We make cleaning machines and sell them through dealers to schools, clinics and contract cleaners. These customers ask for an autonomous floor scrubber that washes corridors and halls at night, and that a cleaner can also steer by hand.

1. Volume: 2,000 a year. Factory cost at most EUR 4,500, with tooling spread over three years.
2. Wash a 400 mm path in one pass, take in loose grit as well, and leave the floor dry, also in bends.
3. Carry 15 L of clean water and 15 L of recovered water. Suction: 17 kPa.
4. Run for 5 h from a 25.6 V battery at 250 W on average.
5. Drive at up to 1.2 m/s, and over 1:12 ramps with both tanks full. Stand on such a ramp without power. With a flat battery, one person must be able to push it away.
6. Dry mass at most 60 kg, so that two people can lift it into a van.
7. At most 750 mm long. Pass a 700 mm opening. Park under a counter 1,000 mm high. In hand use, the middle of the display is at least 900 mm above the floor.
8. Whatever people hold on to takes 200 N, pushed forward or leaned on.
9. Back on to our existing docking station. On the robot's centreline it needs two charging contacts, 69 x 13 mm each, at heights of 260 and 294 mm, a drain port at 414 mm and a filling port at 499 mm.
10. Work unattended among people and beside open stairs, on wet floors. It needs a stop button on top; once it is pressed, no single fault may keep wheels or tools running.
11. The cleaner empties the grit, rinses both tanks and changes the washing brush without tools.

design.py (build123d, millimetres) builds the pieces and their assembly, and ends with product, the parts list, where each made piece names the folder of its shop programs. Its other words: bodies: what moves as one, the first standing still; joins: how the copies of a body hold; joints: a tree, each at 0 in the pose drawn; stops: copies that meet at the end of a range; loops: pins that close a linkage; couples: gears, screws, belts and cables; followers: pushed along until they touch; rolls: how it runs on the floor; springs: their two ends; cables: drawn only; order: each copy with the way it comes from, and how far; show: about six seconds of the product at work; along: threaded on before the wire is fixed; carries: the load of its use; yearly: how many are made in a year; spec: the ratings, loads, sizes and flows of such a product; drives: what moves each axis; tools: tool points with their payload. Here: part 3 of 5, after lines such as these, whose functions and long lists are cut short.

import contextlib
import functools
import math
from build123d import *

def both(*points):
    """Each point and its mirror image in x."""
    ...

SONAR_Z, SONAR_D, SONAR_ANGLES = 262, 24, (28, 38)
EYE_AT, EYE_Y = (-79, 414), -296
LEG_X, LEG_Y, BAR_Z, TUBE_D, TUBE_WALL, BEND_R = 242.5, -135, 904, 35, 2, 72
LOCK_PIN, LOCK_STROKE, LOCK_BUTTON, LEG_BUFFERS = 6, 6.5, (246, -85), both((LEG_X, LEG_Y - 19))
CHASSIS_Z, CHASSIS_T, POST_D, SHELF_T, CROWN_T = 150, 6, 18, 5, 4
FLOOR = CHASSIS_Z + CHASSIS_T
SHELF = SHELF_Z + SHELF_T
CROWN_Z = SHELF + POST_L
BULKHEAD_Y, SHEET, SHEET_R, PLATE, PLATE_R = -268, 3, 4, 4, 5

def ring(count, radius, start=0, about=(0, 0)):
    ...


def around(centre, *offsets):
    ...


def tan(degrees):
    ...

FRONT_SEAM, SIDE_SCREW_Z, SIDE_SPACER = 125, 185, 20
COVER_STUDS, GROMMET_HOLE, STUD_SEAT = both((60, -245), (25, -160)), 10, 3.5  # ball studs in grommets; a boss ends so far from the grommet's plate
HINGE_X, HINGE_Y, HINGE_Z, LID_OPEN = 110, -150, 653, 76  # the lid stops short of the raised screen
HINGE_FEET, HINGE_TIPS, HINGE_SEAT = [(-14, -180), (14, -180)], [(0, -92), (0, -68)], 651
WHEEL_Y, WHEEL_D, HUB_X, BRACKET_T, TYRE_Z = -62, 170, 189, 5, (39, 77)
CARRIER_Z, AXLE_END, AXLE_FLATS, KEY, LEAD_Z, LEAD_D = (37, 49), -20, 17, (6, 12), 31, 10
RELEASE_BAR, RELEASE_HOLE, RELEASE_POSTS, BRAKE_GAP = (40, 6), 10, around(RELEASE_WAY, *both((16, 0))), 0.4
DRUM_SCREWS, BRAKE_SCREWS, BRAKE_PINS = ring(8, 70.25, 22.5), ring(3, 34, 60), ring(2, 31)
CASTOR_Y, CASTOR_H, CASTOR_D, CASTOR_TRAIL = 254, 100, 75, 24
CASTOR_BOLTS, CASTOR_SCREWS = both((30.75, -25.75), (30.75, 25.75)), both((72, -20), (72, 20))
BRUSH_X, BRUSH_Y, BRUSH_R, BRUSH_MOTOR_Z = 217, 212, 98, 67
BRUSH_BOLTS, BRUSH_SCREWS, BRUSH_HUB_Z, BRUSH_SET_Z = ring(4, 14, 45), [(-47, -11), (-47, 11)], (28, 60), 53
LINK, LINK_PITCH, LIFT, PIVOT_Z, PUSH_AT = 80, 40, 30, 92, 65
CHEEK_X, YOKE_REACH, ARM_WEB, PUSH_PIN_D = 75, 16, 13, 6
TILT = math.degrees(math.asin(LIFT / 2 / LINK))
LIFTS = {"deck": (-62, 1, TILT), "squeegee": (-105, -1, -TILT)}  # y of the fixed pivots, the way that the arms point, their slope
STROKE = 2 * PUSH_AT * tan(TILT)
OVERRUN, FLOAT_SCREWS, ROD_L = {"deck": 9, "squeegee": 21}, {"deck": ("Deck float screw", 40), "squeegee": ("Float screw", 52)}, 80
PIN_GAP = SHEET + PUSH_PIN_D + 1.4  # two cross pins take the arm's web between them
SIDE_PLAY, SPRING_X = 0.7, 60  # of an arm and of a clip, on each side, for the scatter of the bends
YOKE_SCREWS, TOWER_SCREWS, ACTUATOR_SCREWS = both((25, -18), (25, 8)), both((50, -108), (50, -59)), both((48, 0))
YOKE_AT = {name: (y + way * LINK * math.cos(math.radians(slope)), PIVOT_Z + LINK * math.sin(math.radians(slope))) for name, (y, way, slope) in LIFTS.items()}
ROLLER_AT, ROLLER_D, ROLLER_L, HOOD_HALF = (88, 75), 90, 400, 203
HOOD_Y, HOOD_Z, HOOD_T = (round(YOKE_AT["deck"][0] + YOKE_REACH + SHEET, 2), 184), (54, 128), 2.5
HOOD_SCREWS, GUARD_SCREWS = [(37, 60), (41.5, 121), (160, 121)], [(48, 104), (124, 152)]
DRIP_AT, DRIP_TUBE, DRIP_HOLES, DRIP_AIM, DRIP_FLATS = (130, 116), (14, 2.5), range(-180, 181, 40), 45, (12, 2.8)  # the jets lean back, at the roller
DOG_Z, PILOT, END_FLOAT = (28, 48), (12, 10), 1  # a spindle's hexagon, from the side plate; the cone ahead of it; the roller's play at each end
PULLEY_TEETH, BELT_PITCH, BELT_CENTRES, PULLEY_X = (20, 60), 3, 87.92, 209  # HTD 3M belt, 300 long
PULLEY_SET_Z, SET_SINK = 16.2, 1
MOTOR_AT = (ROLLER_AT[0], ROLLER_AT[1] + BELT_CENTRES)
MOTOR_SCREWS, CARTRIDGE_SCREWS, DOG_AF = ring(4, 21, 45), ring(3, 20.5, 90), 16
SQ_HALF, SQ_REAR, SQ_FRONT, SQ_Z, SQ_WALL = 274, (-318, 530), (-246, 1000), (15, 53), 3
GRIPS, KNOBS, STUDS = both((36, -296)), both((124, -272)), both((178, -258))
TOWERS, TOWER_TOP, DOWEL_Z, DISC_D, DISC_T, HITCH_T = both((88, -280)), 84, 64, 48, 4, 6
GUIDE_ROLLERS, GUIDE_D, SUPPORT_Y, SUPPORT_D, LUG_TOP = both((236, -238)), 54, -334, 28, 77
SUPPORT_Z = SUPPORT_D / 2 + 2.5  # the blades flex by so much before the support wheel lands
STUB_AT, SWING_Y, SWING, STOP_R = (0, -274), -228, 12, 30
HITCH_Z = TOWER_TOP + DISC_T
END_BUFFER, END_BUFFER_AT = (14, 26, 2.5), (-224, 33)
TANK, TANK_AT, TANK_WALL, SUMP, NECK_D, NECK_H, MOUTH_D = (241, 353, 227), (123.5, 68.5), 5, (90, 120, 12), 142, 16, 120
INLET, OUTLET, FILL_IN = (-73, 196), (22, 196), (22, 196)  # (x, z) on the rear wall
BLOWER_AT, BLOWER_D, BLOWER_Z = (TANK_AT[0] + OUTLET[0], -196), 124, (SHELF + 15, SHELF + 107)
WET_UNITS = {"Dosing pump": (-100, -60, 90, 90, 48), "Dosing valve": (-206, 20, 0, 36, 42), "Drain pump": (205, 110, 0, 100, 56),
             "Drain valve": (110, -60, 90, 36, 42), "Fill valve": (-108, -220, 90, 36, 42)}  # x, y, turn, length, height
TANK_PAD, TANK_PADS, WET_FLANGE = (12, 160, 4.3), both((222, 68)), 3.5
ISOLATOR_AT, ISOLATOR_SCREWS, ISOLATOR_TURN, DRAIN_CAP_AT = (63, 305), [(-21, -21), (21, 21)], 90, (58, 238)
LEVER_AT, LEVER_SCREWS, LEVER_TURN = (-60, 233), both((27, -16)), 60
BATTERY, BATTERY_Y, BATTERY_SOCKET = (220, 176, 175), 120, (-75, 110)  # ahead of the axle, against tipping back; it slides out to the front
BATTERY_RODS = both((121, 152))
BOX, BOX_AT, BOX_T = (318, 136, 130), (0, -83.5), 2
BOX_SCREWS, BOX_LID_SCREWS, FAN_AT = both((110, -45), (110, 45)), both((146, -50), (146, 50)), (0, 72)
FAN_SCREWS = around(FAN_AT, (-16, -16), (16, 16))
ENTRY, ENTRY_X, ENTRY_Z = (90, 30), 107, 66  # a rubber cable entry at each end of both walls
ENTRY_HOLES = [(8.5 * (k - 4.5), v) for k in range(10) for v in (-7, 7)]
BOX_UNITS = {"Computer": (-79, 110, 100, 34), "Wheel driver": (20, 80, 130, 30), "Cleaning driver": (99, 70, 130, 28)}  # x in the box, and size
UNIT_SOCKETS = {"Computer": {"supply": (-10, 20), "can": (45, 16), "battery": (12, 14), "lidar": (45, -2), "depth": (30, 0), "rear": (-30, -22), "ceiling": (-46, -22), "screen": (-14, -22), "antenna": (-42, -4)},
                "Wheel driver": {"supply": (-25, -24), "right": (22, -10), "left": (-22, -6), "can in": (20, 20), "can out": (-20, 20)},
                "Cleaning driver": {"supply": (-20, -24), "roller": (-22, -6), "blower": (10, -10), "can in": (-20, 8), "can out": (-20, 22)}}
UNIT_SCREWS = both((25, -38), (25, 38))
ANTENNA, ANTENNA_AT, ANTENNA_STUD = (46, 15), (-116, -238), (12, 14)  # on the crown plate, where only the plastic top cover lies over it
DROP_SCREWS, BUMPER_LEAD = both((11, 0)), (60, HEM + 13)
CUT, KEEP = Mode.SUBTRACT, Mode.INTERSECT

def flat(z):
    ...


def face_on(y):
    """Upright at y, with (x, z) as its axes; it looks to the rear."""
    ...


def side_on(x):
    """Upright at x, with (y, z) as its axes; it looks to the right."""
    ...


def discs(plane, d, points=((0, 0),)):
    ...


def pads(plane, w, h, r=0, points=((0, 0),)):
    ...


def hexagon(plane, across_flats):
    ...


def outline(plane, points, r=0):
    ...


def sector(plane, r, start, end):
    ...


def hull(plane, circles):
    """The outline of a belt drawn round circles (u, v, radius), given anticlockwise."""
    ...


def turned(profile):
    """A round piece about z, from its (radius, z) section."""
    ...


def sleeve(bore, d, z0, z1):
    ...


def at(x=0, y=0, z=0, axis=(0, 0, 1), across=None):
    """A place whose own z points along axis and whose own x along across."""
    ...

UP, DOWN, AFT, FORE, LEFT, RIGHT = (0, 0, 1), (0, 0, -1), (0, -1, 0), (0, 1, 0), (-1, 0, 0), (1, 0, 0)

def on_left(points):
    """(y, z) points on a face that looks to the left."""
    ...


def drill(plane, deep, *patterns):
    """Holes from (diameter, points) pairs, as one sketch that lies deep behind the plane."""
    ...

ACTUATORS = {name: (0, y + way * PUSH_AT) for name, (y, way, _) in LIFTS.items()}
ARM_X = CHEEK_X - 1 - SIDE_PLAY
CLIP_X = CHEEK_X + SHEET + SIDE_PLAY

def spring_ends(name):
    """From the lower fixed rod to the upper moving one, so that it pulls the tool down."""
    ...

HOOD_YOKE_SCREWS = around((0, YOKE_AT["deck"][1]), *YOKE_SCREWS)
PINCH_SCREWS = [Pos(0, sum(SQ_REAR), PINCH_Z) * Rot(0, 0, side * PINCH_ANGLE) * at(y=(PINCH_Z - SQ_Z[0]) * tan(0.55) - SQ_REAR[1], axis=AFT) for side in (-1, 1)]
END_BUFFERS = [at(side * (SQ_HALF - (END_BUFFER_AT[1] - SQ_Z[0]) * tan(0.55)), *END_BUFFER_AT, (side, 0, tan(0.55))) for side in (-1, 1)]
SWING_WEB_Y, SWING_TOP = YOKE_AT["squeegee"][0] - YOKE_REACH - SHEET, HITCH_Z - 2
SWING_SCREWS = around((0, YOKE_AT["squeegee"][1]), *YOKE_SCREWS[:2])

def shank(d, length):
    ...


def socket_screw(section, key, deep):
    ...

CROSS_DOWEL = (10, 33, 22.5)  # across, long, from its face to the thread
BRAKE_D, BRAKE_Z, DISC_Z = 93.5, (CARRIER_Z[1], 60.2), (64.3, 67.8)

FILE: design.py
def make_castor_plate():
    with BuildPart() as plate:
        extrude(pads(flat(CASTOR_H), 77, 67, 6), -2.5)
        add(turned([(0, 83), (10, 83), (10, 85), (6, 85), (6, 92), (24, 92), (27, 98), (0, 98)]))  # races and king pin
        extrude(discs(flat(CASTOR_H), 8.5, CASTOR_BOLTS), -3, mode=CUT)
    return plate.part


def make_castor_fork():
    axle = (-CASTOR_TRAIL, CASTOR_D / 2)
    with BuildPart() as fork:
        add(sleeve(12.2, 54, 85.1, 91.9))
        for x in (-17, 14.5):
            extrude(outline(side_on(x), [(-21, 86), (-42, 40), (-38, 28), (-22, 28), (20, 78), (20, 86)]), 2.5)
        extrude(discs(side_on(0), 8, [axle]), 19, both=True)
    return fork.part


def make_small_wheel(bore, d, wide):
    with BuildPart() as wheel:
        add(sleeve(bore, d, -wide / 2, wide / 2))
        fillet(wheel.edges().filter_by(GeomType.CIRCLE).sort_by(SortBy.RADIUS)[-2:], wide / 8)
    return wheel.part


def make_support_fork():
    """Its square shank sits in the carrier's lug."""
    with BuildPart() as fork:
        extrude(pads(flat(32), 18, 20, 2), LUG_TOP - 3.5 - 32)
        extrude(discs(flat(40), 6), LUG_TOP + 8 - 40)
        extrude(pads(flat(31.5), 25, 20, 2), 4)
        for x in (-12.5, 10.5):
            extrude(hull(side_on(x), [(0, SUPPORT_Z, 6), (0, 26, 8)]), 2)
        extrude(discs(side_on(0), 5, [(0, SUPPORT_Z)]), 12, both=True)
    return fork.part


def make_gear_motor():
    """z = 0 is its mounting face; the shaft points down."""
    with BuildPart() as motor:
        add(turned([(4.05, -2.5), (11, -2.5), (11, 0), (18, 0), (18, 38), (17.5, 38), (17.5, 86), (15, 88), (0, 88), (0, 12), (4.05, 12)]))
        extrude(discs(Plane.XY, 3, BRUSH_BOLTS), 7, mode=CUT)
    return motor.part


def make_gear_motor_shaft():
    with BuildPart() as shaft:
        extrude(discs(flat(-20), 8), 31.9)
        extrude(pads(flat(-20), 8, 2, points=[(0, -4)]), 15, mode=CUT)
    return shaft.part


def make_side_brush():
    low = BRUSH_HUB_Z[0]
    with BuildPart() as brush:
        tufts = [(22, low - 9), (29, 7.5), (48, 4), (BRUSH_R - 10, 0), (BRUSH_R, 0), (BRUSH_R, 3), (50, 8), (32, 12), (24, low - 1)]  # bent by the floor
        add(turned([(2.75, low - 3), (18, low - 3), *tufts, (21, low + 9), (2.75, low + 9)]))
        with BuildSketch():  # gaps between the tufts
            with PolarLocations(0, 4, 45):
                Polygon((24.5, 0), (2 * BRUSH_R, -BRUSH_R - 24), (2 * BRUSH_R, BRUSH_R + 24), align=None)
            with PolarLocations(0, 24, 7.5):
                Polygon((36, 0), (BRUSH_R + 2, -1.5), (BRUSH_R + 2, 1.5), align=None)
        extrude(amount=low + 9, mode=CUT)
        extrude(hexagon(flat(low), DOG_AF + 0.2), 10, mode=CUT)
    return brush.part


def push_pin_z(slope):
    """The cross pin lies under the upper arm's web."""
    return PIVOT_Z + LINK_PITCH / 2 + PUSH_AT * tan(slope) + (ARM_WEB - PUSH_PIN_D / 2) / math.cos(math.radians(slope))


def make_actuator_case():
    low, high = push_pin_z(-TILT) - OVERRUN["squeegee"] + ROD_L - FLOOR, push_pin_z(TILT) + ROD_L + 8 - FLOOR  # the nut's travel
    with BuildPart() as case:
        extrude(pads(Plane.XY, 110, 30, 8), 13)
        extrude(discs(Plane.XY, 26), 84)
        extrude(discs(Plane.XY, 29, [(29, 0)]), 84)  # motor
        extrude(pads(flat(70), 62, 30, 14, [(15, 0)]), 24)  # gears
        add(turned([(0, 0), (6.05, 0), (6.05, low), (8.1, low), (8.1, high), (0, high)]), mode=CUT)
        extrude(discs(Plane.XY, 5, ACTUATOR_SCREWS), 11, mode=CUT)
    return case.part


def make_actuator_rod():
    with BuildPart() as rod:
        add(turned([(0, -7), (5, -7), (6, -6), (6, ROD_L), (8, ROD_L), (8, ROD_L + 8), (0, ROD_L + 8)]))
        extrude(discs(side_on(0), PUSH_PIN_D, [(0, 0), (0, PIN_GAP)]), 7, both=True, mode=CUT)
    return rod.part


def make_roller_motor():
    with BuildPart() as motor:
        extrude(pads(Plane.XY, 57, 57, 12), -10)
        add(turned([(0, -75), (25, -75), (28, -72), (28, -5), (11, -5), (11, 2), (0, 2)]))
        extrude(discs(flat(2), 8.1), -42, mode=CUT)
        extrude(discs(Plane.XY, 4, MOTOR_SCREWS), -8, mode=CUT)
    return motor.part


def pulley_radius(teeth):
    return teeth * BELT_PITCH / (2 * math.pi) - 0.38


def make_pulley(teeth, bore, hub):
    r = pulley_radius(teeth)
    with BuildPart() as pulley:
        add(turned([(bore / 2, 0), (r + 2.4, 0), (r + 2.4, 1), (r, 1), (r, 11.3), (r + 2.4, 11.3), (r + 2.4, 12.3), (hub / 2, 12.3), (hub / 2, 20), (bore / 2, 20)]))
        extrude(discs(side_on(0), 4, [(0, PULLEY_SET_Z)]), hub, mode=CUT)
    return pulley.part


def make_belt():
    with BuildPart() as belt:
        for grow, mode in ((1.2, Mode.ADD), (0, CUT)):
            extrude(hull(side_on(-PULLEY_X - 1.65), [(*ROLLER_AT, pulley_radius(PULLEY_TEETH[1]) + grow), (*MOTOR_AT, pulley_radius(PULLEY_TEETH[0]) + grow)]), -9, mode=mode)
    return belt.part


def make_roller_brush():
    half, mouth, floor = ROLLER_L / 2, HOOD_HALF - DOG_Z[0], HOOD_HALF - DOG_Z[1] - END_FLOAT
    with BuildPart() as roller:
        extrude(discs(Plane.XY, ROLLER_D), half, both=True)
        extrude(discs(Plane.XY, 9, ring(16, ROLLER_D / 2 - 2)), half, both=True, mode=CUT)  # between the rows of tufts
        for side in (-1, 1):
            extrude(discs(flat(side * mouth), 54), side * 30, mode=CUT)
            extrude(hexagon(flat(side * floor), DOG_AF + 0.2), side * (mouth - floor), mode=CUT)
            loft([hexagon(flat(side * z), DOG_AF + wider) for z, wider in ((mouth - 6, 0.2), (mouth, 4))], mode=CUT)  # funnel
            extrude(discs(flat(side * floor), PILOT[0] + 1), -side * (PILOT[1] + 1), mode=CUT)
    return roller.part


def make_drip_elbow():
    with BuildPart() as elbow:
        extrude(discs(flat(-8), 10), 8)
        extrude(hexagon(Plane.XY, 17), 4)
        extrude(discs(Plane.XY, 14), 15)
        extrude(discs(face_on(0), 9.6, [(0, 10)]), 22)
        extrude(discs(flat(-8), 4.5), 20, mode=CUT)
        extrude(discs(face_on(0), 4.5, [(0, 10)]), 22, mode=CUT)
    return elbow.part


def make_drip_plug():
    return socket_screw([*shank(10, 7), (6, 0), (6, 5), (0, 5)], 5, 3.5)


HINGE_TAIL = 150  # degrees from the lid's own direction


def hinge_point(radius, angle):
    return ring(1, radius, angle, (HINGE_Y, HINGE_Z))[0]


def make_hinge_base():
    top = CROWN_Z + CROWN_T
    with BuildPart() as base:
        extrude(pads(flat(top), 40, 19, 3, [(0, HINGE_FEET[0][1] + 2)]), 3)
        for x in (-9.2, 6.2):
            extrude(hull(side_on(x), [(-182, top + 4, 3.5), (-151, top + 4, 3.5), (HINGE_Y, HINGE_Z, 7)]), 3)
        extrude(drill(side_on(0), 0, (6, [(HINGE_Y, HINGE_Z)]), (4, [hinge_point(11, HINGE_TAIL + LID_OPEN + math.degrees(math.asin(4.5 / 11)))])), 7, both=True)  # pin and stop bar
        extrude(discs(flat(top), 4.5, HINGE_FEET), 3, mode=CUT)
    return base.part


def make_hinge_arm():
    neck = [hinge_point(13, HINGE_TAIL), *around((HINGE_Y, HINGE_Z), (0, 0), (5, -30), (23, -30), (34, -19), (34, -4.6))]
    with BuildPart() as arm:
        for a, b in zip(neck, neck[1:]):
            extrude(hull(side_on(0), [(*a, 2.5), (*b, 2.5)]), 6, both=True)
        extrude(discs(side_on(0), 12, [(HINGE_Y, HINGE_Z)]), 6, both=True)
        extrude(pads(flat(HINGE_SEAT), 12, 56, points=[(0, -89)]), -4)
        extrude(discs(side_on(0), 6.06, [(HINGE_Y, HINGE_Z)]), 6, both=True, mode=CUT)
        extrude(discs(flat(HINGE_SEAT), 4.5, HINGE_TIPS), -4, mode=CUT)
    return arm.part


STOP_STROKE = 4


def make_stop_switch():
    return turned([(0, -26), (7.4, -26), (7.4, -12), (8, -12), (8, 0), (11, 0), (11, 8), (10, 9), (6.1, 9), (6.1, 8), (7, 8), (7, 6 - STOP_STROKE), (0, 6 - STOP_STROKE)])


def make_stop_head():
    with BuildPart() as head:
        add(turned([(0, 6), (6.9, 6), (6.9, 8), (6, 8), (6, 14), (15, 14), (15, 27), (0, 27)]))
        fillet(head.edges().group_by(Axis.Z)[-1], 4)
    return head.part


def make_panel_unit(thread, deep, across, high, lens):
    """A button, camera or socket that a nut holds in a round hole."""
    r = across / 2
    return turned([(0, -deep), (thread / 2 - 0.6, -deep), (thread / 2 - 0.6, -10), (thread / 2, -10), (thread / 2, 0), (r, 0), (r - 0.5, high - 0.8), (r - 1.5, high), (lens / 2, high), (lens / 2, high - 1), (0, high - 1)])


LOCK_Y, LOCK_L = LEG_Y - TUBE_D / 2 - 1.5, 30  # the plunger's nose, and its length


def make_plunger_body():
    r = LOCK_PIN / 2 + 0.03
    return turned([(r, 0), (6, 0), (6, -LOCK_L), (1, -LOCK_L), (1, 4 - LOCK_L), (r, 4 - LOCK_L)])


def make_plunger_pin():
    r, foot = LOCK_PIN / 2, 4 + LOCK_STROKE - LOCK_L
    return turned([(0, foot), (r, foot), (r, LOCK_STROKE - 1), (r - 0.7, LOCK_STROKE), (0, LOCK_STROKE)])


def make_lock_button_case():
    with BuildPart() as case:
        add(turned([(0, -44), (7.4, -44), (7.4, -10), (8, -10), (8, 0), (10, 0), (9.5, 1.5), (5.55, 1.5), (5.55, LOCK_STROKE - 22), (6.5, LOCK_STROKE - 22), (6.5, -24), (0, -24)]))
        extrude(discs(flat(-44), 2, both((3, 0))), 22, mode=CUT)
    return case.part


def make_lock_button():
    return turned([(0, -24), (6.4, -24), (6.4, -22), (5.5, -22), (5.5, 7), (9, 9), (9, 11), (7, 13), (0, 13)])


def make_isolator():
    with BuildPart() as case:
        extrude(pads(Plane.XY, 54, 54, 6), 3)
        extrude(discs(Plane.XY, 44), -34)
        extrude(discs(flat(3), 12.1), -20, mode=CUT)
        extrude(sector(flat(-17), 10.2, -ISOLATOR_TURN, 30), 6.2, mode=CUT)  # its ends stop the knob
        extrude(discs(Plane.XY, 4.5, ISOLATOR_SCREWS), 3, mode=CUT)
    return case.part


def make_isolator_knob():
    with BuildPart() as knob:
        add(turned([(0, -16.9), (6, -16.9), (6, 3.1), (18, 3.1), (17, 10), (0, 10)]))
        extrude(pads(flat(9), 10, 42, 4), 16, taper=3)
        extrude(sector(flat(-16.9), 10, 0, 30), 6)
    return knob.part


LEVER_WIRES, LEVER_DRUM_R = (-15, -9), 4  # where the two wires lie on the lever's drum, behind the plate


def make_lever_case():
    with BuildPart() as case:
        extrude(pads(Plane.XY, 66, 48, 5), 3)
        extrude(pads(Plane.XY, 40, 40, 4), -22)
        extrude(discs(flat(-4), 30), -13, mode=CUT)
        extrude(discs(flat(-4), 22.2), -16, mode=CUT)
        extrude(sector(flat(-20), 14.6, -LEVER_TURN, 30), 3, mode=CUT)  # its ends stop the lever
        extrude(discs(flat(3), 10.1), -8, mode=CUT)
        extrude(discs(side_on(0), 2, [(-LEVER_DRUM_R, z) for z in LEVER_WIRES]), 20, mode=CUT)
        extrude(discs(Plane.XY, 4.5, LEVER_SCREWS), 3, mode=CUT)
    return case.part


def make_brake_lever():
    with BuildPart() as lever:
        add(turned([(0, -19.9), (11, -19.9), (11, -17.1), (LEVER_DRUM_R - 0.75, -17.1), (LEVER_DRUM_R - 0.75, -7), (11, -7), (11, -4.1), (5, -4.1), (5, 3.1), (9, 3.1), (9, 14), (0, 14)]))
        extrude(hull(flat(9), [(0, 0, 11), (0, 70, 7)]), 7)
        extrude(sector(flat(-19.9), 14.4, 0, 30), 2.8)
    return lever.part


def make_ball_stud():
    """z = 0 lies on the boss; the ball stands behind a grommet."""
    neck = STUD_SEAT + PLATE + 1.5
    return turned([(0, -12), (0.5, -12), (2.1, -9), (2.1, 0), (4, 0), (4, 2), (2.5, 2), (2.5, neck - 0.4), (3.1, neck + 0.6), (3.1, neck + 2), (1.6, neck + 5), (0, neck + 5)])


def make_stud_grommet():
    r = GROMMET_HOLE / 2
    return turned([(2.5, -PLATE - 1.5), (r + 0.5, -PLATE - 1.5), (r + 1, -PLATE), (r + 0.1, -PLATE), (r + 0.1, 0), (r + 2, 0), (r + 2, 1.5), (2.5, 1.5)])

def make_cable_entry():
    """The skins that close its unused holes are left off"""
    with BuildPart() as entry:
        extrude(pads(Plane.XY, ENTRY[0] + 6, ENTRY[1] + 6, 5), 4)
        extrude(pads(Plane.XY, ENTRY[0] + 0.5, ENTRY[1] + 0.5, 3), -BOX_T - 2)
        extrude(discs(Plane.XY, 6, ENTRY_HOLES[:-2]), 5, both=True, mode=CUT)
        extrude(discs(Plane.XY, 8, ENTRY_HOLES[-2:]), 5, both=True, mode=CUT)
    return entry.part


def make_fan_filter():
    """A grille over a filter mat."""
    with BuildPart() as guard:
        extrude(pads(Plane.XY, 44, 44, 4), 4)
        extrude(pads(Plane.XY, 3, 26, points=[(x, 0) for x in range(-15, 16, 5)]), 4, mode=CUT)
        extrude(discs(Plane.XY, 3.4, on_left(around((0, -FAN_AT[1]), *FAN_SCREWS))), 4, mode=CUT)
    return guard.part


def make_sonar():
    r = SONAR_D / 2 - 0.1
    return turned([(0, -17), (r - 2, -17), (r - 2, -6), (r + 1.5, -6), (r + 1.5, -4.1), (r, -4.1), (r, -0.9), (r - 1.5, -0.9), (r - 4, -5), (0, -5)])


def make_rear_camera():
    deep = BULKHEAD_Y - EYE_Y
    with BuildPart() as camera:
        extrude(pads(Plane.XY, 44, 37, 8.6), deep - 1)
        add(turned([(0, deep - 2), (14, deep - 2), (13, deep + 4), (10, deep + 4), (9, deep + 1), (0, deep + 2.5)]))
        extrude(discs(Plane.XY, 3, both((15, 0))), 7, mode=CUT)
    return camera.part


def make_case(w, l, h, holes, deep):
    """A closed unit with M4 threads in its face at z = 0."""
    with BuildPart() as case:
        extrude(pads(Plane.XY, w, l, 3), h)
        extrude(discs(Plane.XY, 4, holes), deep, mode=CUT)
    return case.part


def make_box_unit(name):
    _, w, l, h = BOX_UNITS[name]
    sockets = [(x, -y) for x, y in UNIT_SOCKETS[name].values()]
    with BuildPart() as unit:
        add(make_case(w, l, h, UNIT_SCREWS, 8))
        extrude(pads(flat(h), 14, 10, 1, sockets), 2)  # keyed sockets, each with its plug
    return unit.part


def make_antenna():
    (across, high), (d, length) = ANTENNA, ANTENNA_STUD
    with BuildPart() as antenna:
        add(turned([*shank(d, length), (across / 2, 0), (across / 2 - 1, high), (0, high)]))
        fillet(antenna.edges().group_by(Axis.Z)[-1], 5)
    return antenna.part


def make_lidar():
    with BuildPart() as lidar:
        extrude(pads(Plane.XY, 92, 40, 6), 4)
        add(turned([(0, 0), (34, 0), (34, 34), (31, 35), (29, 56), (26, 58), (0, 58)]))
        extrude(discs(Plane.XY, 4.5, both((41, 0))), 4, mode=CUT)
    return lidar.part


def make_battery():
    w, l, h = BATTERY
    with BuildPart() as battery:
        extrude(pads(flat(4), w, l, 8), h - 4)
        extrude(pads(Plane.XY, 24, l - 20, 4, both((w / 2 - 25, 0))), 4)  # feet
        extrude(pads(face_on(-l / 2), 40, 18, 3, [BATTERY_SOCKET]), 8)
    return battery.part


def make_fan():
    with BuildPart() as fan:
        extrude(pads(Plane.XY, 40, 40, 3), 10)
        add(sleeve(20, 37, 0, 10), mode=CUT)
        with BuildSketch():
            with PolarLocations(14, 7):
                Rectangle(11, 4, rotation=25)
        extrude(amount=8)
        extrude(discs(Plane.XY, 3, [(-16, -16), (16, 16)]), 10, mode=CUT)
    return fan.part


def make_blower():
    r, h = BLOWER_D / 2, BLOWER_Z[1] - BLOWER_Z[0]
    with BuildPart() as blower:
        add(turned([(20, 0), (r - 6, 0), (r - 6, 40), (r, 44), (r, h - 10), (r - 12, h), (16, h), (16, h + 22), (13, h + 22), (13, h - 20), (20, h - 30)]))
        extrude(discs(Plane.XY, 4, ring(3, 48, 90)), 9, mode=CUT)
    return blower.part


MUFFLER_L, EXHAUST_Z = 120, CHASSIS_Z - 12


def make_muffler():
    return turned([(17, 12), (20, 12), (20, 0), (23, 0), (23, -26), (30, -30), (30, -MUFFLER_L), (16, -MUFFLER_L), (16, -MUFFLER_L - 22), (14, -MUFFLER_L - 22), (14, 10 - MUFFLER_L), (17, 14 - MUFFLER_L)])


def make_exhaust_hose():
    """It lets the damp air out under the chassis."""
    return sleeve(31.6, 39, EXHAUST_Z, BLOWER_Z[0] - MUFFLER_L - 2)


def make_air_elbow():
    x, z, wall_y = BLOWER_AT[0], SHELF + OUTLET[1], TANK_AT[1] - TANK[1] / 2
    with BuildPart() as elbow:
        with BuildLine(side_on(x)) as path:
            FilletPolyline((wall_y - 8, z), (BLOWER_AT[1], z), (BLOWER_AT[1], BLOWER_Z[1] + 2), radius=36)
        with BuildSketch(face_on(wall_y - 8)):
            with Locations((x, z)):
                Circle(19.5)
                Circle(15.8, mode=CUT)
        sweep(path=path.line)
    return elbow.part


def make_tank_pad():
    """6 thick when free; drawn nearly as it sits, squeezed by a third"""
    with BuildPart() as pad:
        extrude(pads(Plane.XY, *TANK_PAD[:2]), -TANK_PAD[2])
    return pad.part


def make_end_buffer():
    wide, long, high = END_BUFFER
    with BuildPart() as buffer:
        extrude(pads(Plane.XY, long, wide, 4), high)
        fillet(buffer.edges().group_by(Axis.Z)[-1], 2)
    return buffer.part


def make_hose_clamp():
    with BuildPart() as clamp:
        add(sleeve(38.95, 40.4, -4.5, 4.5))
        extrude(pads(Plane.XY, 8, 18, 2, [(23.9, 0)]), 5, both=True)  # worm
    return clamp.part


def make_cable_bush(bore, d, length, flange=0):
    top = [(d / 2 + flange, 0), (d / 2 + flange, 1.5), (bore / 2, 1.5)] if flange else [(bore / 2, 0)]
    return turned([(bore / 2, -length), (d / 2 - 0.3, -length), (d / 2 + 0.3, 0.8 - length), (d / 2 + 0.3, 0), *top])


def air_cuff(length):
    """A soft cuff that pushes on the inner end of an air spigot, along z."""
    return turned([(15.83, -6), (19.5, -6), (19.5, -length), (15.7, -length), (15.7, -17)])


def make_float_valve():
    """Its ball, which is left off, rises in the cage to a seat 6 above the outlet's axis and shuts it at a level of 192"""
    cage = [(0, -60)]
    with BuildPart() as valve:
        add(air_cuff(38))
        extrude(discs(face_on(23), 44, cage), 85)
        extrude(pads(face_on(23), 39, 42, points=[(0, -39)]), 23)
        extrude(discs(flat(-36), 39), -5)
        extrude(discs(flat(-17), 31.4), -19, mode=CUT)
        extrude(discs(face_on(6), 38, cage), 70, mode=CUT)
        extrude(discs(face_on(12), 26, cage), 8, mode=CUT)  # seat
        extrude(pads(face_on(21), 34, 54, 4, [(0, -47)]), 12, mode=CUT)
        extrude(pads(face_on(21), 30, 16, points=[(0, -28)]), 21, mode=CUT)
    return valve.part


def make_debris_basket():
    """It catches hair and grit and turns the water down. Its mesh, and the flap that stops water running back, are left off"""
    middle = [(0, -64)]
    with BuildPart() as basket:
        add(air_cuff(26))
        extrude(pads(face_on(22), 50, 80, 6, middle), 100)
        extrude(pads(face_on(20), 46, 76, 4, middle), 96, mode=CUT)
        extrude(discs(flat(-17), 31.4), -10, mode=CUT)
        extrude(pads(side_on(0), 44, 60, 4, [(-44, -64)]), 30, both=True, mode=CUT)
    return basket.part


def make_drain_cap():
    """Its soft collar sticks in the service plate; drawn out, it stretches the hose to a floor drain."""
    return turned([(13, -24), (15.9, -24), (16, -5), (20.5, -5), (21.3, -3.5), (21.3, 0), (23, 0), (23, 3), (18, 3), (18, 8), (21, 8), (21, 26), (19, 28), (0, 28), (0, 24), (13, 24)])


def make_level_switch():
    return turned([(0, -60), (7.5, -60), (7.5, -28), (4, -28), (4, -8), (8, -7), (8, 0), (12, 0), (12, 8), (4, 8), (4, 12), (0, 12)])


def make_strainer():
    """Its stem plugs into the outlet from inside the tank, where a hand reaches it through the mouth."""
    return turned([(2, -10), (3.12, -10), (3.23, 0), (3.23, 3), (15, 6), (15, 34), (13, 34), (13, 8), (2, 6)])  # its mesh is left off


def make_wet_unit(name):
    """A pump or valve that hangs from z = 0, with a hose tail at each end."""
    *_, length, high = WET_UNITS[name]
    with BuildPart() as unit:
        extrude(pads(Plane.XY, 60, 24, 4), -WET_FLANGE)
        extrude(pads(flat(-2), 36, length, 8), 2 - high)
        extrude(discs(face_on(0), 9.6, [(0, 10 - high)]), length / 2 + 14, both=True)
        extrude(discs(face_on(0), 6, [(0, 10 - high)]), length / 2 + 14, both=True, mode=CUT)
        extrude(discs(Plane.XY, 4.5, both((24, 0))), -WET_FLANGE, mode=CUT)
    return unit.part


def make_roller_motor_shaft():
    with BuildPart() as shaft:
        add(turned([(0, -39.9), (4, -39.9), (4, 25.5), (3.5, 26), (0, 26)]))
        extrude(pads(flat(11), 2 * SET_SINK, 8, points=[(4, 0)]), 15, mode=CUT)
    return shaft.part


# ======== Parts list
GRAPHITE, CHARCOAL, BLACK = "#3a4048 paint", "#3b3b3e plastic", "#26272a plastic"
STAINLESS, ZINC, ALUMINIUM, BLACK_STEEL = ("stainless steel 304", "stainless steel"), ("mild steel S235", "zinc steel"), ("aluminium 6061-T6", "aluminium"), ("mild steel S235", "#222326 paint")
MADE = {
    ("PC-ABS", GRAPHITE): ["Rear shell", "Front shell", "Right panel", "Left panel", "Rear panel", "Rear insert", "Service hatch"],
    ("PC-ABS", CHARCOAL): ["Screen bezel", "Screen back"],
    ("ABS", CHARCOAL): ["Top cover", "Lid"],
    ("PP", "#2c2e33 plastic"): ["Right rim", "Left rim", "Belt guard", "Debris tray", "Mudguard"],
    ("PC", "#bfe4ff plastic"): ["Light strip"],
    ("PA6-GF30", "#303135 plastic"): ["Squeegee carrier", "Squeegee channel"],
    ("TPU", "#a9abb0 plastic"): ["Socket cap", "Tank cap"],
    ("acetal (POM)", BLACK): ["Dock port", "Leg guide", "Leg plug", "Swing bush", "Guide roller"],
    ("HDPE", "#d9dde0 plastic"): ["Clean tank", "Recovery tank", "Air spigot", "Water spigot", "Drain spigot"],
    ("rubber", "#c4c2bc rubber"): ["Tyre"],
    ("rubber NR", "#e8696b rubber"): ["Rear blade", "Front blade"],
    ("rubber NBR", "black rubber"): ["Deck flap"],
    ("brass C260", "nickel"): ["Charging strip"],
    ("aluminium 6063-T6", "#3b3b3e paint"): ["Handle", "Deck hood"],
    ("aluminium 5052-H32", "aluminium"): ["Shelf", "Crown plate", "Box tray", "Box cover", "Box wall", "Service plate"],
    ("aluminium 6061-T6", "#222326 paint"): ["Wheel drum"],
    ("aluminium A380", "#222326 paint"): ["Inner cover"],
    ("aluminium A380", "aluminium"): ["Outer cover"],
    ("aluminium 5052-H32", "#222326 paint"): ["Chassis plate"],
    ALUMINIUM: ["Post", "Side post", "Stator carrier", "Roller cartridge", "Hitch disc"],
    BLACK_STEEL: ["Pivot tower", "Lift arm", "Lift yoke", "Swing bracket", "Tip bracket"],
    ZINC: ["Bulkhead", "Detent bracket", "Battery bar", "Castor bracket", "Brush bracket", "Edge bracket", "Lookout bracket"],
    STAINLESS: ["Wheel bracket", "Drive plate", "Idler plate", "Hitch plate", "Drip bar", "Deck spring", "Squeegee spring"],
    ("stainless steel 303", "stainless steel"): ["Pivot rod", "Drive spindle", "Idler spindle", "Brush hub", "Hub sleeve"],
    ("steel C45", "zinc steel"): ["Wheel axle", "Release bar"],
    ("FR4", "green plastic"): ["Power board", "Control board"],
}
PIECES = {name: {"folder": name.lower().replace(" ", "_"), "material": material, "finish": finish} for (material, finish), names in MADE.items() for name in names}
PITCHES = {3: 0.5, 4: 0.7, 5: 0.8, 6: 1}


def thread(d, start, end, male=False, pitch=None):
    return {"male": male, "d": d, "pitch": pitch or PITCHES[d], "from": list(start), "to": list(end)}


def tapped(d, points, z0, z1):
    return [thread(d, (x, y, z0), (x, y, z1)) for x, y in points]


def stud(d, z0, z1, pitch=None):
    return [thread(d, (0, 0, z0), (0, 0, z1), True, pitch)]


def buy(name, sold_as, material, finish, grams, threads=None, **words):
    PIECES[name] = {"bought": sold_as, "material": material, "finish": finish, "grams": grams, **({"threads": threads} if threads else {}), **words}


PIECES["Chassis plate"]["threads"] = tapped(6, BATTERY_RODS, CHASSIS_Z, FLOOR)
PIECES["Dock port"]["threads"] = stud(14, -2.5, -13, 1.5)
buy("Axle key", "parallel key 6 x 6 x 12, DIN 6885 A", "steel", "steel", 3)
buy("Wheel stator", "frameless outer-rotor motor 131 x 30, 30 poles, Hall sensors, 24 V 150 W, 8 N m", "steel", "copper", 1450)
buy("Wheel magnets", PIECES["Wheel stator"]["bought"], "steel", "nickel", 430)
buy("Wheel brake", "slim spring-applied brake 93.5 x 19, 24 V 15 W, 12 N m, with release posts", "steel", "blackened steel", 440, tapped(4, BRAKE_SCREWS, BRAKE_Z[0], BRAKE_Z[0] + 10))
buy("Brake armature", PIECES["Wheel brake"]["bought"], "steel", "steel", 185, tapped(3, RELEASE_POSTS, LEAD_Z + RELEASE_BAR[1] / 2, LEAD_Z + RELEASE_BAR[1] / 2 + 9))
buy("Wave washer", "wave spring washer 15.4 x 20, 2.6 high when free, 40 N at 1.5", "spring steel", "blackened steel", 0.4)
buy("Snap ring", "flat snap ring SB 42 for bores, 2.3 x 1.5", "spring steel", "blackened steel", 3)
buy("Cable adjuster", "Bowden cable adjuster M5 x 10", "brass", "nickel", 3, stud(5, 0, -10))
buy("Brake disc", PIECES["Wheel brake"]["bought"], "steel", "steel", 90)
buy("Encoder ring", "magnetic pole ring 52 x 64 x 10, 64 poles", "steel", "black plastic", 40)
buy("Encoder reader", "magnetic encoder head 5 V, 4096 counts a turn", "PA6", "black plastic", 8)
buy("Hub seal", "shaft seal 25 x 35 x 7, NBR", "rubber NBR", "black rubber", 7)
buy("Spindle seal", "shaft seal 15 x 26 x 7, NBR", "rubber NBR", "black rubber", 4)
for part, *words in (("Castor plate", "steel", "zinc steel", 130), ("Castor fork", "steel", "zinc steel", 130), ("Castor wheel", "PA6", "#55575a plastic", 110)):
    buy(part, "plate castor with a 75 mm nylon wheel and polyurethane tread, 100 high, 75 kg", *words)
buy("Tip wheel", "nylon wheel 40 x 16, bore 8, 70 kg", "PA6", BLACK, 22)
buy("Tip screw", "shoulder screw 8 x 16, M6, stainless", *STAINLESS, 14, stud(6, 0, -12))
buy("Support fork", "squeegee support castor 28 x 20, stem M6", "PA6", BLACK, 25, stud(6, LUG_TOP - 3.5, LUG_TOP + 8))
buy("Support wheel", PIECES["Support fork"]["bought"], "PA6", BLACK, 15)
buy("Knurled nut", "flat knurled nut M6 x 26, stainless", *STAINLESS, 27, tapped(6, [(0, 0)], 0, 8))
buy("Gear motor", "planetary gear motor 36 mm, 24 V 20 W, 200 rpm, 0.9 N m", "steel", "steel", 360, tapped(3, BRUSH_BOLTS, 0, 7))
buy("Gear motor shaft", PIECES["Gear motor"]["bought"], "steel", "steel", 12)
buy("Side brush", "side brush 196 mm, nylon tufts, 16 mm hexagon", "PP", "#1c1c1e plastic", 70)
buy("Actuator", "linear actuator 24 V 12 W, 300 N, 10 mm/s, 50 mm, self-locking, two adjustable end switches", "aluminium", "aluminium", 420, tapped(5, ACTUATOR_SCREWS, 0, 11))
for part, long in FLOAT_SCREWS.values():
    buy(part, f"shoulder screw 6 x {long}, M5, stainless", *STAINLESS, round(0.22 * long + 4), stud(5, 0, -9.5))
buy("Actuator rod", PIECES["Actuator"]["bought"], *STAINLESS, 60)
buy("Cross pin", "spring pin 6 x 30, ISO 8752, stainless", *STAINLESS, 4)
buy("Arm bush", "dry-running polymer collar bush 8 x 10 x 5.5", "acetal (POM)", "#6b6b55 plastic", 0.4)
buy("Roller motor", "brushless motor 57 mm, 24 V 120 W, 2700 rpm, 0.43 N m, Hall sensors", "steel", "black paint", 880, tapped(4, MOTOR_SCREWS, 0, -8))
buy("Roller motor shaft", PIECES["Roller motor"]["bought"], "steel", "steel", 26)
buy("Motor pulley", "timing pulley HTD 3M, 20 teeth, 9 mm belt, bore 8", *ALUMINIUM, 12, [thread(4, (4, 0, PULLEY_SET_Z), (9, 0, PULLEY_SET_Z))])
buy("Roller pulley", "timing pulley HTD 3M, 60 teeth, 9 mm belt, bore 10", *ALUMINIUM, 85, [thread(4, (5, 0, PULLEY_SET_Z), (12, 0, PULLEY_SET_Z))])
buy("Belt", "timing belt HTD 3M, 300 x 9", "rubber", "black rubber", 7)
buy("Roller brush", "roller brush 90 x 400, nylon tufts on a PP core, 16 mm hexagons", "PP", "#33353a plastic", 750)
buy("Drip elbow", "hose fitting, swivel elbow, M10 x 1 with sealant on its thread, to 9 mm hose", "brass", "nickel", 20, stud(10, 0, -8, 1))
buy("Drip plug", "screw plug M10 x 1 with sealant on its thread, hexagon socket", *STAINLESS, 8, stud(10, 0, -7, 1))
buy("Plate knob", "star knob 25, stud M5 x 14", "PA6", BLACK, 10, stud(5, 0, -14))
buy("Blade knob", "star knob 32, stud M6 x 12", "PA6", BLACK, 16, stud(6, 0, -12))
buy("Grip knob", "fluted knob 22, stud M6 x 12", "PA6", BLACK, 14, stud(6, 0, -12))
buy("Hitch screw", "flat knurled thumb screw 40, stud M6 x 35", "PA6", BLACK, 18, stud(6, 0, -35))
# Both are drawn at the size of their holes; the knurl, which melts into the wall, is left off
buy("Knob insert", "heat-set brass insert M6 x 9.5, knurl 8.7, for an 8 mm hole", "brass", "brass", 2, tapped(6, [(0, 0)], 0, -9.5))
buy("Roller insert", "heat-set brass insert M4 x 8, knurl 6.3, for a 5.6 mm hole", "brass", "brass", 1, tapped(4, [(0, 0)], 0, -8))
buy("Cross dowel", "cross dowel M6, 10 x 33, stainless", *STAINLESS, 18, [thread(6, (0, -5, -CROSS_DOWEL[2]), (0, 5, -CROSS_DOWEL[2]))])
buy("Swing screw", "shoulder screw 10 x 10, M8, stainless", *STAINLESS, 21, stud(8, 0, -13, 1.25))
buy("Roller screw", "shoulder screw 5 x 6, M4, stainless", *STAINLESS, 3, stud(4, 0, -7))
buy("Hinge base", "concealed gooseneck torque hinge, 3 N m, stop at 76 degrees", "zinc", "zinc steel", 45)
buy("Hinge arm", PIECES["Hinge base"]["bought"], "zinc", "zinc steel", 55)
buy("Stop switch", "emergency stop button 16 mm, 30 mm head, twist release, 2 NC, 24 V 3 A", "PA6", BLACK, 16, stud(16, 0, -12, 1))
buy("Stop head", PIECES["Stop switch"]["bought"], "PA6", "#e8402c plastic", 8)
buy("Lid button", "push button 16 mm, flat, 2 NO, 24 V 2 A, IP65", "PA6", BLACK, 12, stud(16, 0, -10, 1))
buy("Ceiling camera", "camera module 16 mm, USB, 5 V 1 W", "aluminium", BLACK, 20, stud(16, 0, -10, 1))
buy("Panel nut", "panel nut M16 x 1", "brass", "nickel", 3, [thread(16, (0, 0, 0), (0, 0, 3), pitch=1)])
buy("Charge socket", "charging socket 20 mm, 2 poles, 30 V 20 A", "zinc", "nickel", 35, stud(20, 0, -10, 1))
buy("Socket nut", "panel nut M20 x 1", "brass", "nickel", 5, [thread(20, (0, 0, 0), (0, 0, 4), pitch=1)])
buy("Magnet", "disc magnet 6 x 2, NdFeB, nickel plated", "steel", "nickel", 0.4)
buy("Proximity switch", "magnetic proximity switch M8 x 1 x 40, 24 V, NPN, 10 mm range", *STAINLESS, 15, stud(8, 0, -40, 1))
buy("Plunger", "indexing plunger M12 x 1.5 with sprung 6 mm pin, for a Bowden cable, stainless", *STAINLESS, 18, stud(12, 0, -LOCK_L, 1.5))
buy("Plunger pin", PIECES["Plunger"]["bought"], *STAINLESS, 5)
buy("Lock button case", "pull-button release M16 x 1 for two Bowden cables, 6.5 mm stroke", "PA6", BLACK, 12, stud(16, 0, -10, 1))
buy("Lock button", PIECES["Lock button case"]["bought"], "PA6", BLACK, 3)
buy("Lever case", "over-centre hand lever for two Bowden cables, 4 mm stroke, 1000 N, with signal switch", "zinc", "zinc steel", 130)
buy("Brake lever", PIECES["Lever case"]["bought"], "zinc", "#e8402c paint", 70)
buy("Isolator", "battery isolator switch, on and off, 48 V 100 A, IP66", "PA6", BLACK, 110)
buy("Isolator knob", PIECES["Isolator"]["bought"], "PA6", "#e8402c plastic", 15)
buy("Ball stud", "ball stud 6.2 with tapping thread 4.2 x 12", "steel", "zinc steel", 3, [thread(4.2, (0, 0, 0), (0, 0, -12), True, -1.4)])
buy("Stud grommet", "grommet for a ball stud, for a 10 mm hole in 4 mm plate, 20 N pull-out", "rubber EPDM", "black rubber", 0.7)
buy("Cable entry", "split cable entry plate 90 x 30, 20 skinned holes, IP54", "TPE", "black rubber", 25)
buy("Fan filter", "fan guard 40 mm with filter mat, IP54", "PP", BLACK, 6)
buy("Rivet nut", "flush rivet nut M6, 9 x 13, stainless", *STAINLESS, 4, tapped(6, [(0, 0)], 0, -13))  # its upset collar is left off
buy("Saddle sleeve", "compression limiter for M6, 9 x 6, stainless", *STAINLESS, 1.5)
buy("Leg pin", "spring pin 4 x 35, ISO 8752", "spring steel", "blackened steel", 2)
buy("Leg buffer", "rubber buffer 20 x 20, stud M6", "rubber", "black rubber", 13, stud(6, 0, -6))
buy("Blower buffer", "rubber buffer 15 x 15, M4 stud and M4 hole", "rubber", "black rubber", 6, stud(4, 0, -8) + tapped(4, [(0, 0)], 15, 9))
buy("Side spacer", "spacer bolt M4 x 20, male and female", "brass", "nickel", 7, stud(4, 0, -8) + tapped(4, [(0, 0)], SIDE_SPACER, SIDE_SPACER - 11))
buy("Contact sleeve", "brass spacer for M4, 1/4 x 1/8 inch", "brass", "nickel", 0.5)
buy("Port nut", "lock nut M14 x 1.5, polyamide, hand tight", "PA6", BLACK, 2, [thread(14, (0, 0, 0), (0, 0, 5), pitch=1.5)])
buy("Ring terminal", "ring terminal M4, 2.5 mm2", "copper", "tin", 1)
buy("Sonar", "ultrasonic sensor 24 mm, 40 kHz, 5 V", "ABS", "#1d1e21 plastic", 14)
buy("Rear camera", "docking camera module, USB, 5 V 1.5 W", "ABS", "#17181a plastic", 45, tapped(3, both((15, 0)), 0, 7))
buy("Depth camera", "stereo depth camera, USB, 5 V 2.5 W", "aluminium", BLACK, 75, tapped(4, both((22, 0)), 0, 7))
buy("Drop sensor", "time-of-flight drop sensor, 2 m, 100 Hz, CAN, 5 V 0.3 W", "ABS", BLACK, 8, tapped(4, DROP_SCREWS, 0, 8))
buy("Lidar", "2D lidar 25 m, 12 V 3 W", "ABS", BLACK, 190)
buy("Bumper edge", "safety edge 20 x 5, 8k2 end resistor, self-adhesive", "rubber EPDM", "black rubber", 70)
buy("LED tape", "LED tape, RGB, 24 V 4 W, self-adhesive", "silicone", "white plastic", 12)
buy("Screen glass", "touch display with bonded cover glass 296 x 164, 12 V 6 W", "glass", "#0c0c0e paint", 480)
buy("Screen panel", PIECES["Screen glass"]["bought"], "glass", "#eef0f6 paint", 60)
buy("Battery", "LiFePO4 battery 25.6 V 50 Ah with management board, thermistors and 60 A fuse, CAN", "ABS", "#23324a plastic", 11500)
buy("Computer", "navigation computer 12 V 25 W with inertial unit, Wi-Fi and 4G", *ALUMINIUM, 330, tapped(4, UNIT_SCREWS, 0, 8))
buy("Antenna", "Wi-Fi and 4G puck antenna 46 x 15, stud M12 x 1.5, twin coaxial lead with SMA plugs", "ABS", BLACK, 45, stud(ANTENNA_STUD[0], 0, -ANTENNA_STUD[1], 1.5))
buy("Wheel driver", "dual brushless servo driver 24 V, 2 x 15 A peak, two brake outputs, CAN", *ALUMINIUM, 280, tapped(4, UNIT_SCREWS, 0, 8))
buy("Cleaning driver", "dual brushless driver 24 V, 2 x 15 A, CAN", *ALUMINIUM, 220, tapped(4, UNIT_SCREWS, 0, 8))
buy("Fan", "fan 40 x 10, 12 V 1 W", "PBT", BLACK, 15, tapped(3, [(-16, -16), (16, 16)], 0, 10))
buy("Blower", "brushless bypass blower 24 V 250 W, 17 kPa", "PP", BLACK, 950, tapped(4, ring(3, 48, 90), 0, 9) + [thread(40, (0, 0, 0), (0, 0, 15), pitch=1.5)])
buy("Muffler", "exhaust muffler 60 x 90, foam lined, M40 x 1.5, tail for 32 mm hose", "PP", BLACK, 70, stud(40, 0, 12, 1.5))
buy("Air elbow", "elbow hose 32 mm, 90 degrees, EPDM", "rubber EPDM", "black rubber", 70)
buy("Tank pad", "foam tape 12 x 6, EPDM, self-adhesive, 160 long", "foam", "black rubber", 1)
buy("Felt ring", "felt wiper ring 35 x 39 x 3", "felt", "#55575a plastic", 0.3)
buy("End buffer", "self-adhesive rubber buffer 26 x 14 x 2.5", "rubber", "black rubber", 1)
buy("Hose clamp", "worm-drive hose clamp 25 to 40 x 9, DIN 3017, stainless", *STAINLESS, 17)
buy("Axle grommet", "push-in sealing sleeve 9.5 mm, for 8 mm cable", "rubber", "black rubber", 0.3)
buy("Lead bush", "push-in silicone bush 10 mm, bore 9", "silicone", "black rubber", 0.1)
buy("Chassis grommet", "push-in cable bush 28 mm with flange, bore 25", "rubber", "black rubber", 1.5)
buy("Shelf grommet", "push-in cable bush 16 mm with flange, bore 13", "rubber", "black rubber", 0.6)
buy("Handle grommet", "push-in cable bush 10 mm, bore 8", "rubber", "black rubber", 0.2)
buy("Float valve", "float shut-off with filter cage and raised seat, soft push-on cuff for a 32 mm pipe", "PP", "white plastic", 60)
buy("Debris basket", "debris basket 0.3 L with non-return flap, soft push-on cuff for a 32 mm pipe", "PP", "white plastic", 55)
buy("Drain cap", "drain hose end 32 mm with screw cap and soft collar", "TPE", BLACK, 40)
buy("Exhaust hose", "hose 32 x 3.5, EPDM, 147 long", "rubber EPDM", "black rubber", 70)
buy("Level switch", "side-entry float switch 16 mm with sealing bush, 24 V", "PP", "white plastic", 18)
buy("Strainer", "push-in suction strainer 30 mm, stainless mesh", "PP", "white plastic", 25)
buy("Dosing pump", "diaphragm pump 24 V 8 W, 300 mL/min", "PP", BLACK, 200)
buy("Drain pump", "impeller pump 24 V 20 W, 6 L/min", "PP", BLACK, 380)
for valve in ("Dosing valve", "Drain valve", "Fill valve"):
    buy(valve, "solenoid valve 24 V 5 W, normally closed, 9 mm tails", "PP", BLACK, 90)

STANDARDS = {"Cap screw": "ISO4762", "Button screw": "ISO7380", "Countersunk screw": "ISO10642", "Tapping screw": "TAPPING", "Set screw": "ISO4026", "Lock nut": "ISO7040",
             "Thin nut": "ISO4035", "Washer": "ISO7089", "Clinch nut": "CLINCH", "Standoff": "STANDOFF", "Clip": "DIN6799", "Dowel": "ISO2338", "Threaded rod": "ROD",
             "Inner ring": "BEARING", "Outer ring": "BEARING"}


# ======== Assembly, step by step. Screws and plain nuts in metal threads get medium threadlocker.
PLACES, BODIES, JOINS, ORDER = {}, {"frame": []}, [], []
BENCH = [ORDER]
HERE = Location()


def rounded(point):
    return [round(v, 3) for v in point]


def along(place, way=UP):
    """One of a place's own directions, in the robot's frame."""
    return rounded((place * Pos(way)).position - place.position)


def fit(piece, *places, on="frame"):
    """Enters copies of a piece on a body and gives their names."""
    if piece not in PIECES:
        kind, size = piece.rsplit(" ", 1)
        PIECES[piece] = {"bought": f"{STANDARDS[kind]} {size}"}
    names = []
    for place in places or [HERE]:
        PLACES.setdefault(piece, []).append(place)
        names.append(f"{piece}-{len(PLACES[piece])}")
    BODIES.setdefault(on, []).extend(names)
    return names


def put(names, way=None, travel=100, **words):
    BENCH[-1].append({"put": names, **({"from": list(way), "travel": travel} if way else {}), **words})
    return names


def join(names, how, to):
    JOINS.extend([name, to[0], how] for name in names)
    return names


def screw(piece, place, points=((0, 0),), on="frame", travel=40):
    """Screws or nuts on the face z = 0 of a place, at its own (x, y) points."""
    return put(fit(piece, *(place * Pos(point) for point in points), on=on), along(place), travel)


def from_below(z, points):
    """The place and points for screws whose heads look down."""
    return at(z=z, axis=DOWN), [(x, -y) for x, y in points]


def flipped(place, z, points=((0, 0),)):
    """The same, in a place's own frame."""
    return place * at(z=z, axis=DOWN), [(x, -y) for x, y in points]


def bearing(size, place, shaft_body, housing_body):
    return fit(f"Inner ring {size}", place, on=shaft_body), fit(f"Outer ring {size}", place, on=housing_body)


@contextlib.contextmanager
def group(name):
    """What is built aside first."""
    BENCH.append([])
    yield [f"@{name}"]
    ORDER.append({"group": name, "steps": BENCH.pop()})


def copies(piece, shape):
    return [place * shape for place in PLACES[piece]]


SIDES = {"right": HERE, "left": Rot(0, 0, 180)}
SIGNS = {"right": 1, "left": -1}
JOINTS, DRIVES, LOOPS, FOLLOWERS, STOPS, SPRINGS = [], [], [], [], [], []
COUPLES = [{"follows": "roller rotor", "drive": "roller", "between": ["Motor pulley-1", "Roller pulley-1"], "belt": "Belt-1"}]


def joint(name, kind, on, point, axis, moves=None, **words):
    JOINTS.append({"name": name, "type": kind, "on": on, "moves": moves or name, "at": rounded(point), "axis": list(axis), **words})


def drive(name, fixed, moving, rated, peak, speed, **words):
    DRIVES.append({"joint": name, "by": fixed + moving, "rated": rated, "peak": peak, "speed": speed, **words})


def build_roller_end(side, spindle_name):
    """A side plate with its cartridge, bearings, seal and spindle."""
    place = at(SIGNS[side] * HOOD_HALF, *ROLLER_AT, axis=(-SIGNS[side], 0, 0)) * Rot(0, 0, 180 * (side == "right"))
    inward, outward = along(place), along(place, DOWN)
    housing = put(fit("Roller cartridge", place, on="deck"))
    rings = [bearing(6001, place * Pos(0, 0, z), "roller", "deck") for z in (8, 0)]
    for inner, outer in rings:
        put(inner + join(outer, "press", housing), outward, 30)
    put(join(fit("Spindle seal", place * Pos(0, 0, 19), on="deck"), "press", housing), inward, 20)
    shaft = put(fit(spindle_name, place, on="roller"), inward, 70)
    for inner, _ in rings:
        join(inner, "press", shaft)
    put(join(fit("Clip 9", place * Pos(0, 0, -1.15), on="roller"), "snap", shaft), along(place, LEFT), 45)
    put(fit(spindle_name.replace("spindle", "plate"), on="deck"), outward, 50)
    screw("Button screw M4x8", *flipped(place, -SHEET, CARTRIDGE_SCREWS), on="deck")


def plate_face(side, out=0):
    """The outer face of a side plate, with (y, z) as its axes on the right and (y, -z) on the left."""
    return at(SIGNS[side] * (HOOD_HALF + SHEET + out), axis=(SIGNS[side], 0, 0))


def build_deck():
    with group("drip bar") as drip:
        put(fit("Drip bar", Pos(0, *DRIP_AT) * Rot(-DRIP_AIM, 0, 0), on="deck"))
        screw("Drip plug", at(HOOD_HALF, *DRIP_AT, RIGHT), on="deck")
    with group("drive end") as drive_end:
        build_roller_end("left", "Drive spindle")
        put(drip, RIGHT, 60)
        screw("Drip elbow", plate_face("left"), on_left([DRIP_AT]), on="deck")
        place = at(-HOOD_HALF, *MOTOR_AT, axis=LEFT)
        motor, rotor = fit("Roller motor", place, on="deck"), fit("Roller motor shaft", place, on="roller rotor")
        put(motor + rotor, RIGHT, 60)
        screw("Button screw M4x10", plate_face("left"), on_left(around(MOTOR_AT, *MOTOR_SCREWS)), on="deck")
        for pulley, centre, bore, body in (("Motor pulley", MOTOR_AT, 8, "roller rotor"), ("Roller pulley", ROLLER_AT, 10, "roller")):
            put(fit(pulley, at(-PULLEY_X, *centre, axis=LEFT), on=body), LEFT, 40)
            screw("Set screw M4x6", at(-PULLEY_X - PULLEY_SET_Z, centre[0] + bore / 2 - SET_SINK + 6, centre[1], FORE), on=body)
        put(fit("Belt", on="deck"), in_place="wound")  # it slips over the flanges while the motor stands slack in its slots
        put(fit("Belt guard", on="deck"), LEFT, 50)
        screw("Button screw M4x6", plate_face("left", 3), on_left(GUARD_SCREWS), on="deck")
    with group("idler end") as idler_end:
        build_roller_end("right", "Idler spindle")
    with group("deck") as deck:
        hood = put(fit("Deck hood", on="deck"))
        put(join(fit("Deck flap", on="deck"), "glue", hood), DOWN)
        put(fit("Lift yoke", Pos(0, *YOKE_AT["deck"]), on="deck"), AFT)
        screw("Cap screw M5x8", at(y=HOOD_Y[0] - SHEET, axis=AFT), HOOD_YOKE_SCREWS, on="deck")
        put(drive_end, LEFT, 450)
        screw("Button screw M5x12", plate_face("left"), on_left(HOOD_SCREWS), on="deck")
        put(fit("Roller brush", at(0, *ROLLER_AT, RIGHT), on="roller"), RIGHT, 450)
        put(idler_end, RIGHT)
        screw("Plate knob", plate_face("right"), HOOD_SCREWS, on="deck")
        put(join(fit("Debris tray", on="deck"), "snap", hood), RIGHT, 450)
    joint("roller", "hinge", "deck", (0, *ROLLER_AT), RIGHT)
    joint("roller rotor", "hinge", "deck", (-HOOD_HALF, *MOTOR_AT), RIGHT)
    drive("roller", motor, rotor, 1.2, 2.4, 5400)
    return deck


def build_squeegee():
    top, on = SQ_Z[1], "squeegee"
    with group("blades") as blades:
        channel = put(fit("Squeegee channel", on=on))
        put(join(fit("Knob insert", *(Pos(*p, top - SQ_WALL) for p in GRIPS + KNOBS + STUDS), on=on), "press", channel), UP)
        put(fit("Rear blade", on=on), AFT)
        put(fit("Front blade", on=on), FORE)
    with group("hitch") as hitch:
        plate = put(fit("Hitch plate", on=on))
        put(join(fit("Swing bush", Pos(0, SWING_Y, HITCH_Z), on=on), "press", plate), DOWN)
    with group("squeegee") as squeegee:
        carrier = put(fit("Squeegee carrier", on=on))
        put(join(fit("Roller insert", *(Pos(*p, top + 0.5) for p in GUIDE_ROLLERS), on=on), "press", carrier), UP)
        put(fit("Cross dowel", *(at(x, y - CROSS_DOWEL[2], DOWEL_Z, AFT) for x, y in TOWERS), on=on), AFT)
        put(blades, DOWN, 120)
        for pinch, end in zip(PINCH_SCREWS, END_BUFFERS):
            screw("Button screw M3x4", pinch, on=on)
            put(join(fit("End buffer", end, on=on), "glue", carrier), along(end), 20)
        screw("Grip knob", at(z=top), GRIPS, on)
        screw("Blade knob", at(z=top), KNOBS, on)
        screw("Cap screw M6x25", at(z=top + 12), STUDS, on)
        for side, point in zip(("left", "right"), GUIDE_ROLLERS):
            put(fit("Guide roller", Pos(*point, top + 0.65), on=f"{side} guide roller"), UP)
            joint(f"{side} guide roller", "hinge", on, (*point, top + 4), UP)
        screw("Roller screw", at(z=top + 0.5), GUIDE_ROLLERS, on)
        put(fit("Support fork", Pos(0, SUPPORT_Y), on=on) + fit("Support wheel", at(0, SUPPORT_Y, SUPPORT_Z, RIGHT), on="support wheel"), DOWN)
        screw("Knurled nut", at(0, SUPPORT_Y, LUG_TOP), on=on)
        put(fit("Hitch disc", *(Pos(*p, TOWER_TOP) for p in TOWERS), on=on), UP)
        put(hitch, UP)
        screw("Hitch screw", at(z=HITCH_Z + HITCH_T), TOWERS, on, 60)
    on = "squeegee yoke"
    put(squeegee, path=[[0, 0, 6], [0, -120, 0]])
    screw("Swing screw", at(0, SWING_Y, SWING_TOP), on=on, travel=120)
    screw("Lock nut M8", *from_below(SWING_TOP - PLATE, [(0, SWING_Y)]), on=on)
    joint("support wheel", "hinge", "squeegee", (0, SUPPORT_Y, SUPPORT_Z), LEFT)
    joint("squeegee swing", "hinge", on, (0, SWING_Y, HITCH_Z), UP, "squeegee", range=[-SWING, SWING], holds_by="load")
    STOPS.extend({"joint": "squeegee swing", "at": angle, "between": [*plate, "Cap screw M5x6-1"]} for angle in (-SWING, SWING))


def build_squeegee_yoke():
    on = "squeegee yoke"
    with group(on) as yoke:
        put(fit("Swing bracket", on=on))
        put(fit("Lift yoke", Pos(0, *YOKE_AT["squeegee"]) * Rot(0, 0, 180), on=on), FORE)
        screw("Cap screw M5x8", at(y=SWING_WEB_Y + SHEET, axis=FORE), on_left(SWING_SCREWS), on)
        screw("Cap screw M5x6", at(STOP_R, SWING_Y, SWING_TOP), on=on)  # its head stops the swing
    return yoke


def pivot(y, z, on):
    rod = put(fit("Pivot rod", at(0, y, z, RIGHT), on=on), RIGHT, 320)
    put(join(fit("Clip 6", *(at(side * (CLIP_X + 0.05), y, z, (side, 0, 0), UP) for side in (-1, 1)), on=on), "snap", rod), DOWN, 20)


def build_arm(name, place):
    with group(name) as arm:
        piece = put(fit("Lift arm", place, on=name))
        for side in (-1, 1):
            put(join(fit("Arm bush", *(place * at(side * (ARM_X + 1), y, axis=(side, 0, 0)) for y in (0, LINK)), on=name), "press", piece), along(place, (side, 0, 0)), 20)
    return arm


def build_lift(name, tool, yoke):
    """The actuator lifts the upper arm by two cross pins. Once the tool has landed, the case rises on two shoulder screws, and weight and two springs press the tool on the floor."""
    y, way, slope = LIFTS[name]
    (far_y, far_z), half = YOKE_AT[name], LINK_PITCH / 2
    turn, upper, lower, ram = Rot(0, 0, 90 - 90 * way) * Rot(slope, 0, 0), f"{name} upper arm", f"{name} lower arm", f"{name} lift"
    pin_at = (*ACTUATORS[name], push_pin_z(slope))
    floating, overrun, (guide, guide_l) = f"{name} float", OVERRUN[name], FLOAT_SCREWS[name]
    case, rod = fit("Actuator", Pos(*ACTUATORS[name], FLOOR), on=floating), fit("Actuator rod", Pos(pin_at), on=ram)
    pins = join(fit("Cross pin", *(at(*pin_at, RIGHT) * Pos(0, gap, -15) for gap in (PIN_GAP, 0)), on=ram), "press", rod)
    put(case + rod, UP)
    put(pins[:1], path=[[39, 0, 0], [0, 0, -100]])
    put(build_arm(upper, Pos(0, y, PIVOT_Z + half) * turn), DOWN)
    pivot(y, PIVOT_Z + half, "frame")
    put(pins[1:], path=[[39, 0, 0], [0, 0, -100]])
    guides = screw(guide, *from_below(FLOOR, around(ACTUATORS[name], *ACTUATOR_SCREWS)), on=floating, travel=80)
    put(tool, DOWN, 220)
    pivot(far_y, far_z + half, yoke)
    start, end = spring_ends(name)
    way_up = (end - start).normalized()
    for x in (-SPRING_X, SPRING_X):
        hooks = [Vector(x, 0, 0) + point for point in (start + way_up * 4, end - way_up * 4)]
        spring = put(fit(f"{name.capitalize()} spring", at(*hooks[0], tuple(way_up))), DOWN)
        SPRINGS.append({"copy": spring[0], "from": ["frame", rounded(hooks[0])], "to": [yoke, rounded(hooks[1])]})
    put(build_arm(lower, Pos(0, y, PIVOT_Z - half) * turn * Rot(0, 180, 0)), path=[[0, -8 if way > 0 else 1, 0], [0, 0, -100]])
    pivot(y, PIVOT_Z - half, "frame")
    pivot(far_y, far_z - half, yoke)
    axis, travel, rise = (way, 0, 0), [-STROKE - overrun, 0] if slope > 0 else [-overrun, STROKE], guide_l - CHASSIS_T
    joint(floating, "slide", "frame", (*ACTUATORS[name], FLOOR), UP, range=[0, rise], after={ram: travel[0]})
    FOLLOWERS.append({"joint": floating, "between": [*case, "Chassis plate-1"], "toward": -1})
    STOPS.extend({"joint": floating, "at": end, "between": [pieces[0], "Chassis plate-1"]} for end, pieces in ((0, case), (rise, guides)))
    joint(ram, "slide", floating, pin_at, UP, range=travel)
    joint(upper, "hinge", "frame", (0, y, PIVOT_Z + half), axis)
    joint(lower, "hinge", "frame", (0, y, PIVOT_Z - half), axis)
    joint(f"{name} pivot", "hinge", upper, (0, far_y, far_z + half), axis, yoke)
    LOOPS.append({"between": [lower, yoke], "at": rounded((0, far_y, far_z - half)), "axis": list(axis)})
    LOOPS.append({"between": [upper, ram], "type": "slot", "at": rounded(pin_at), "axis": list(axis), "along": along(turn, FORE)})
    drive(ram, case, rod, 300, 450, 10, brake=True)

def hub_place(side):
    return Pos(0, WHEEL_Y) * SIDES[side] * at(HUB_X, 0, WHEEL_D / 2, RIGHT)
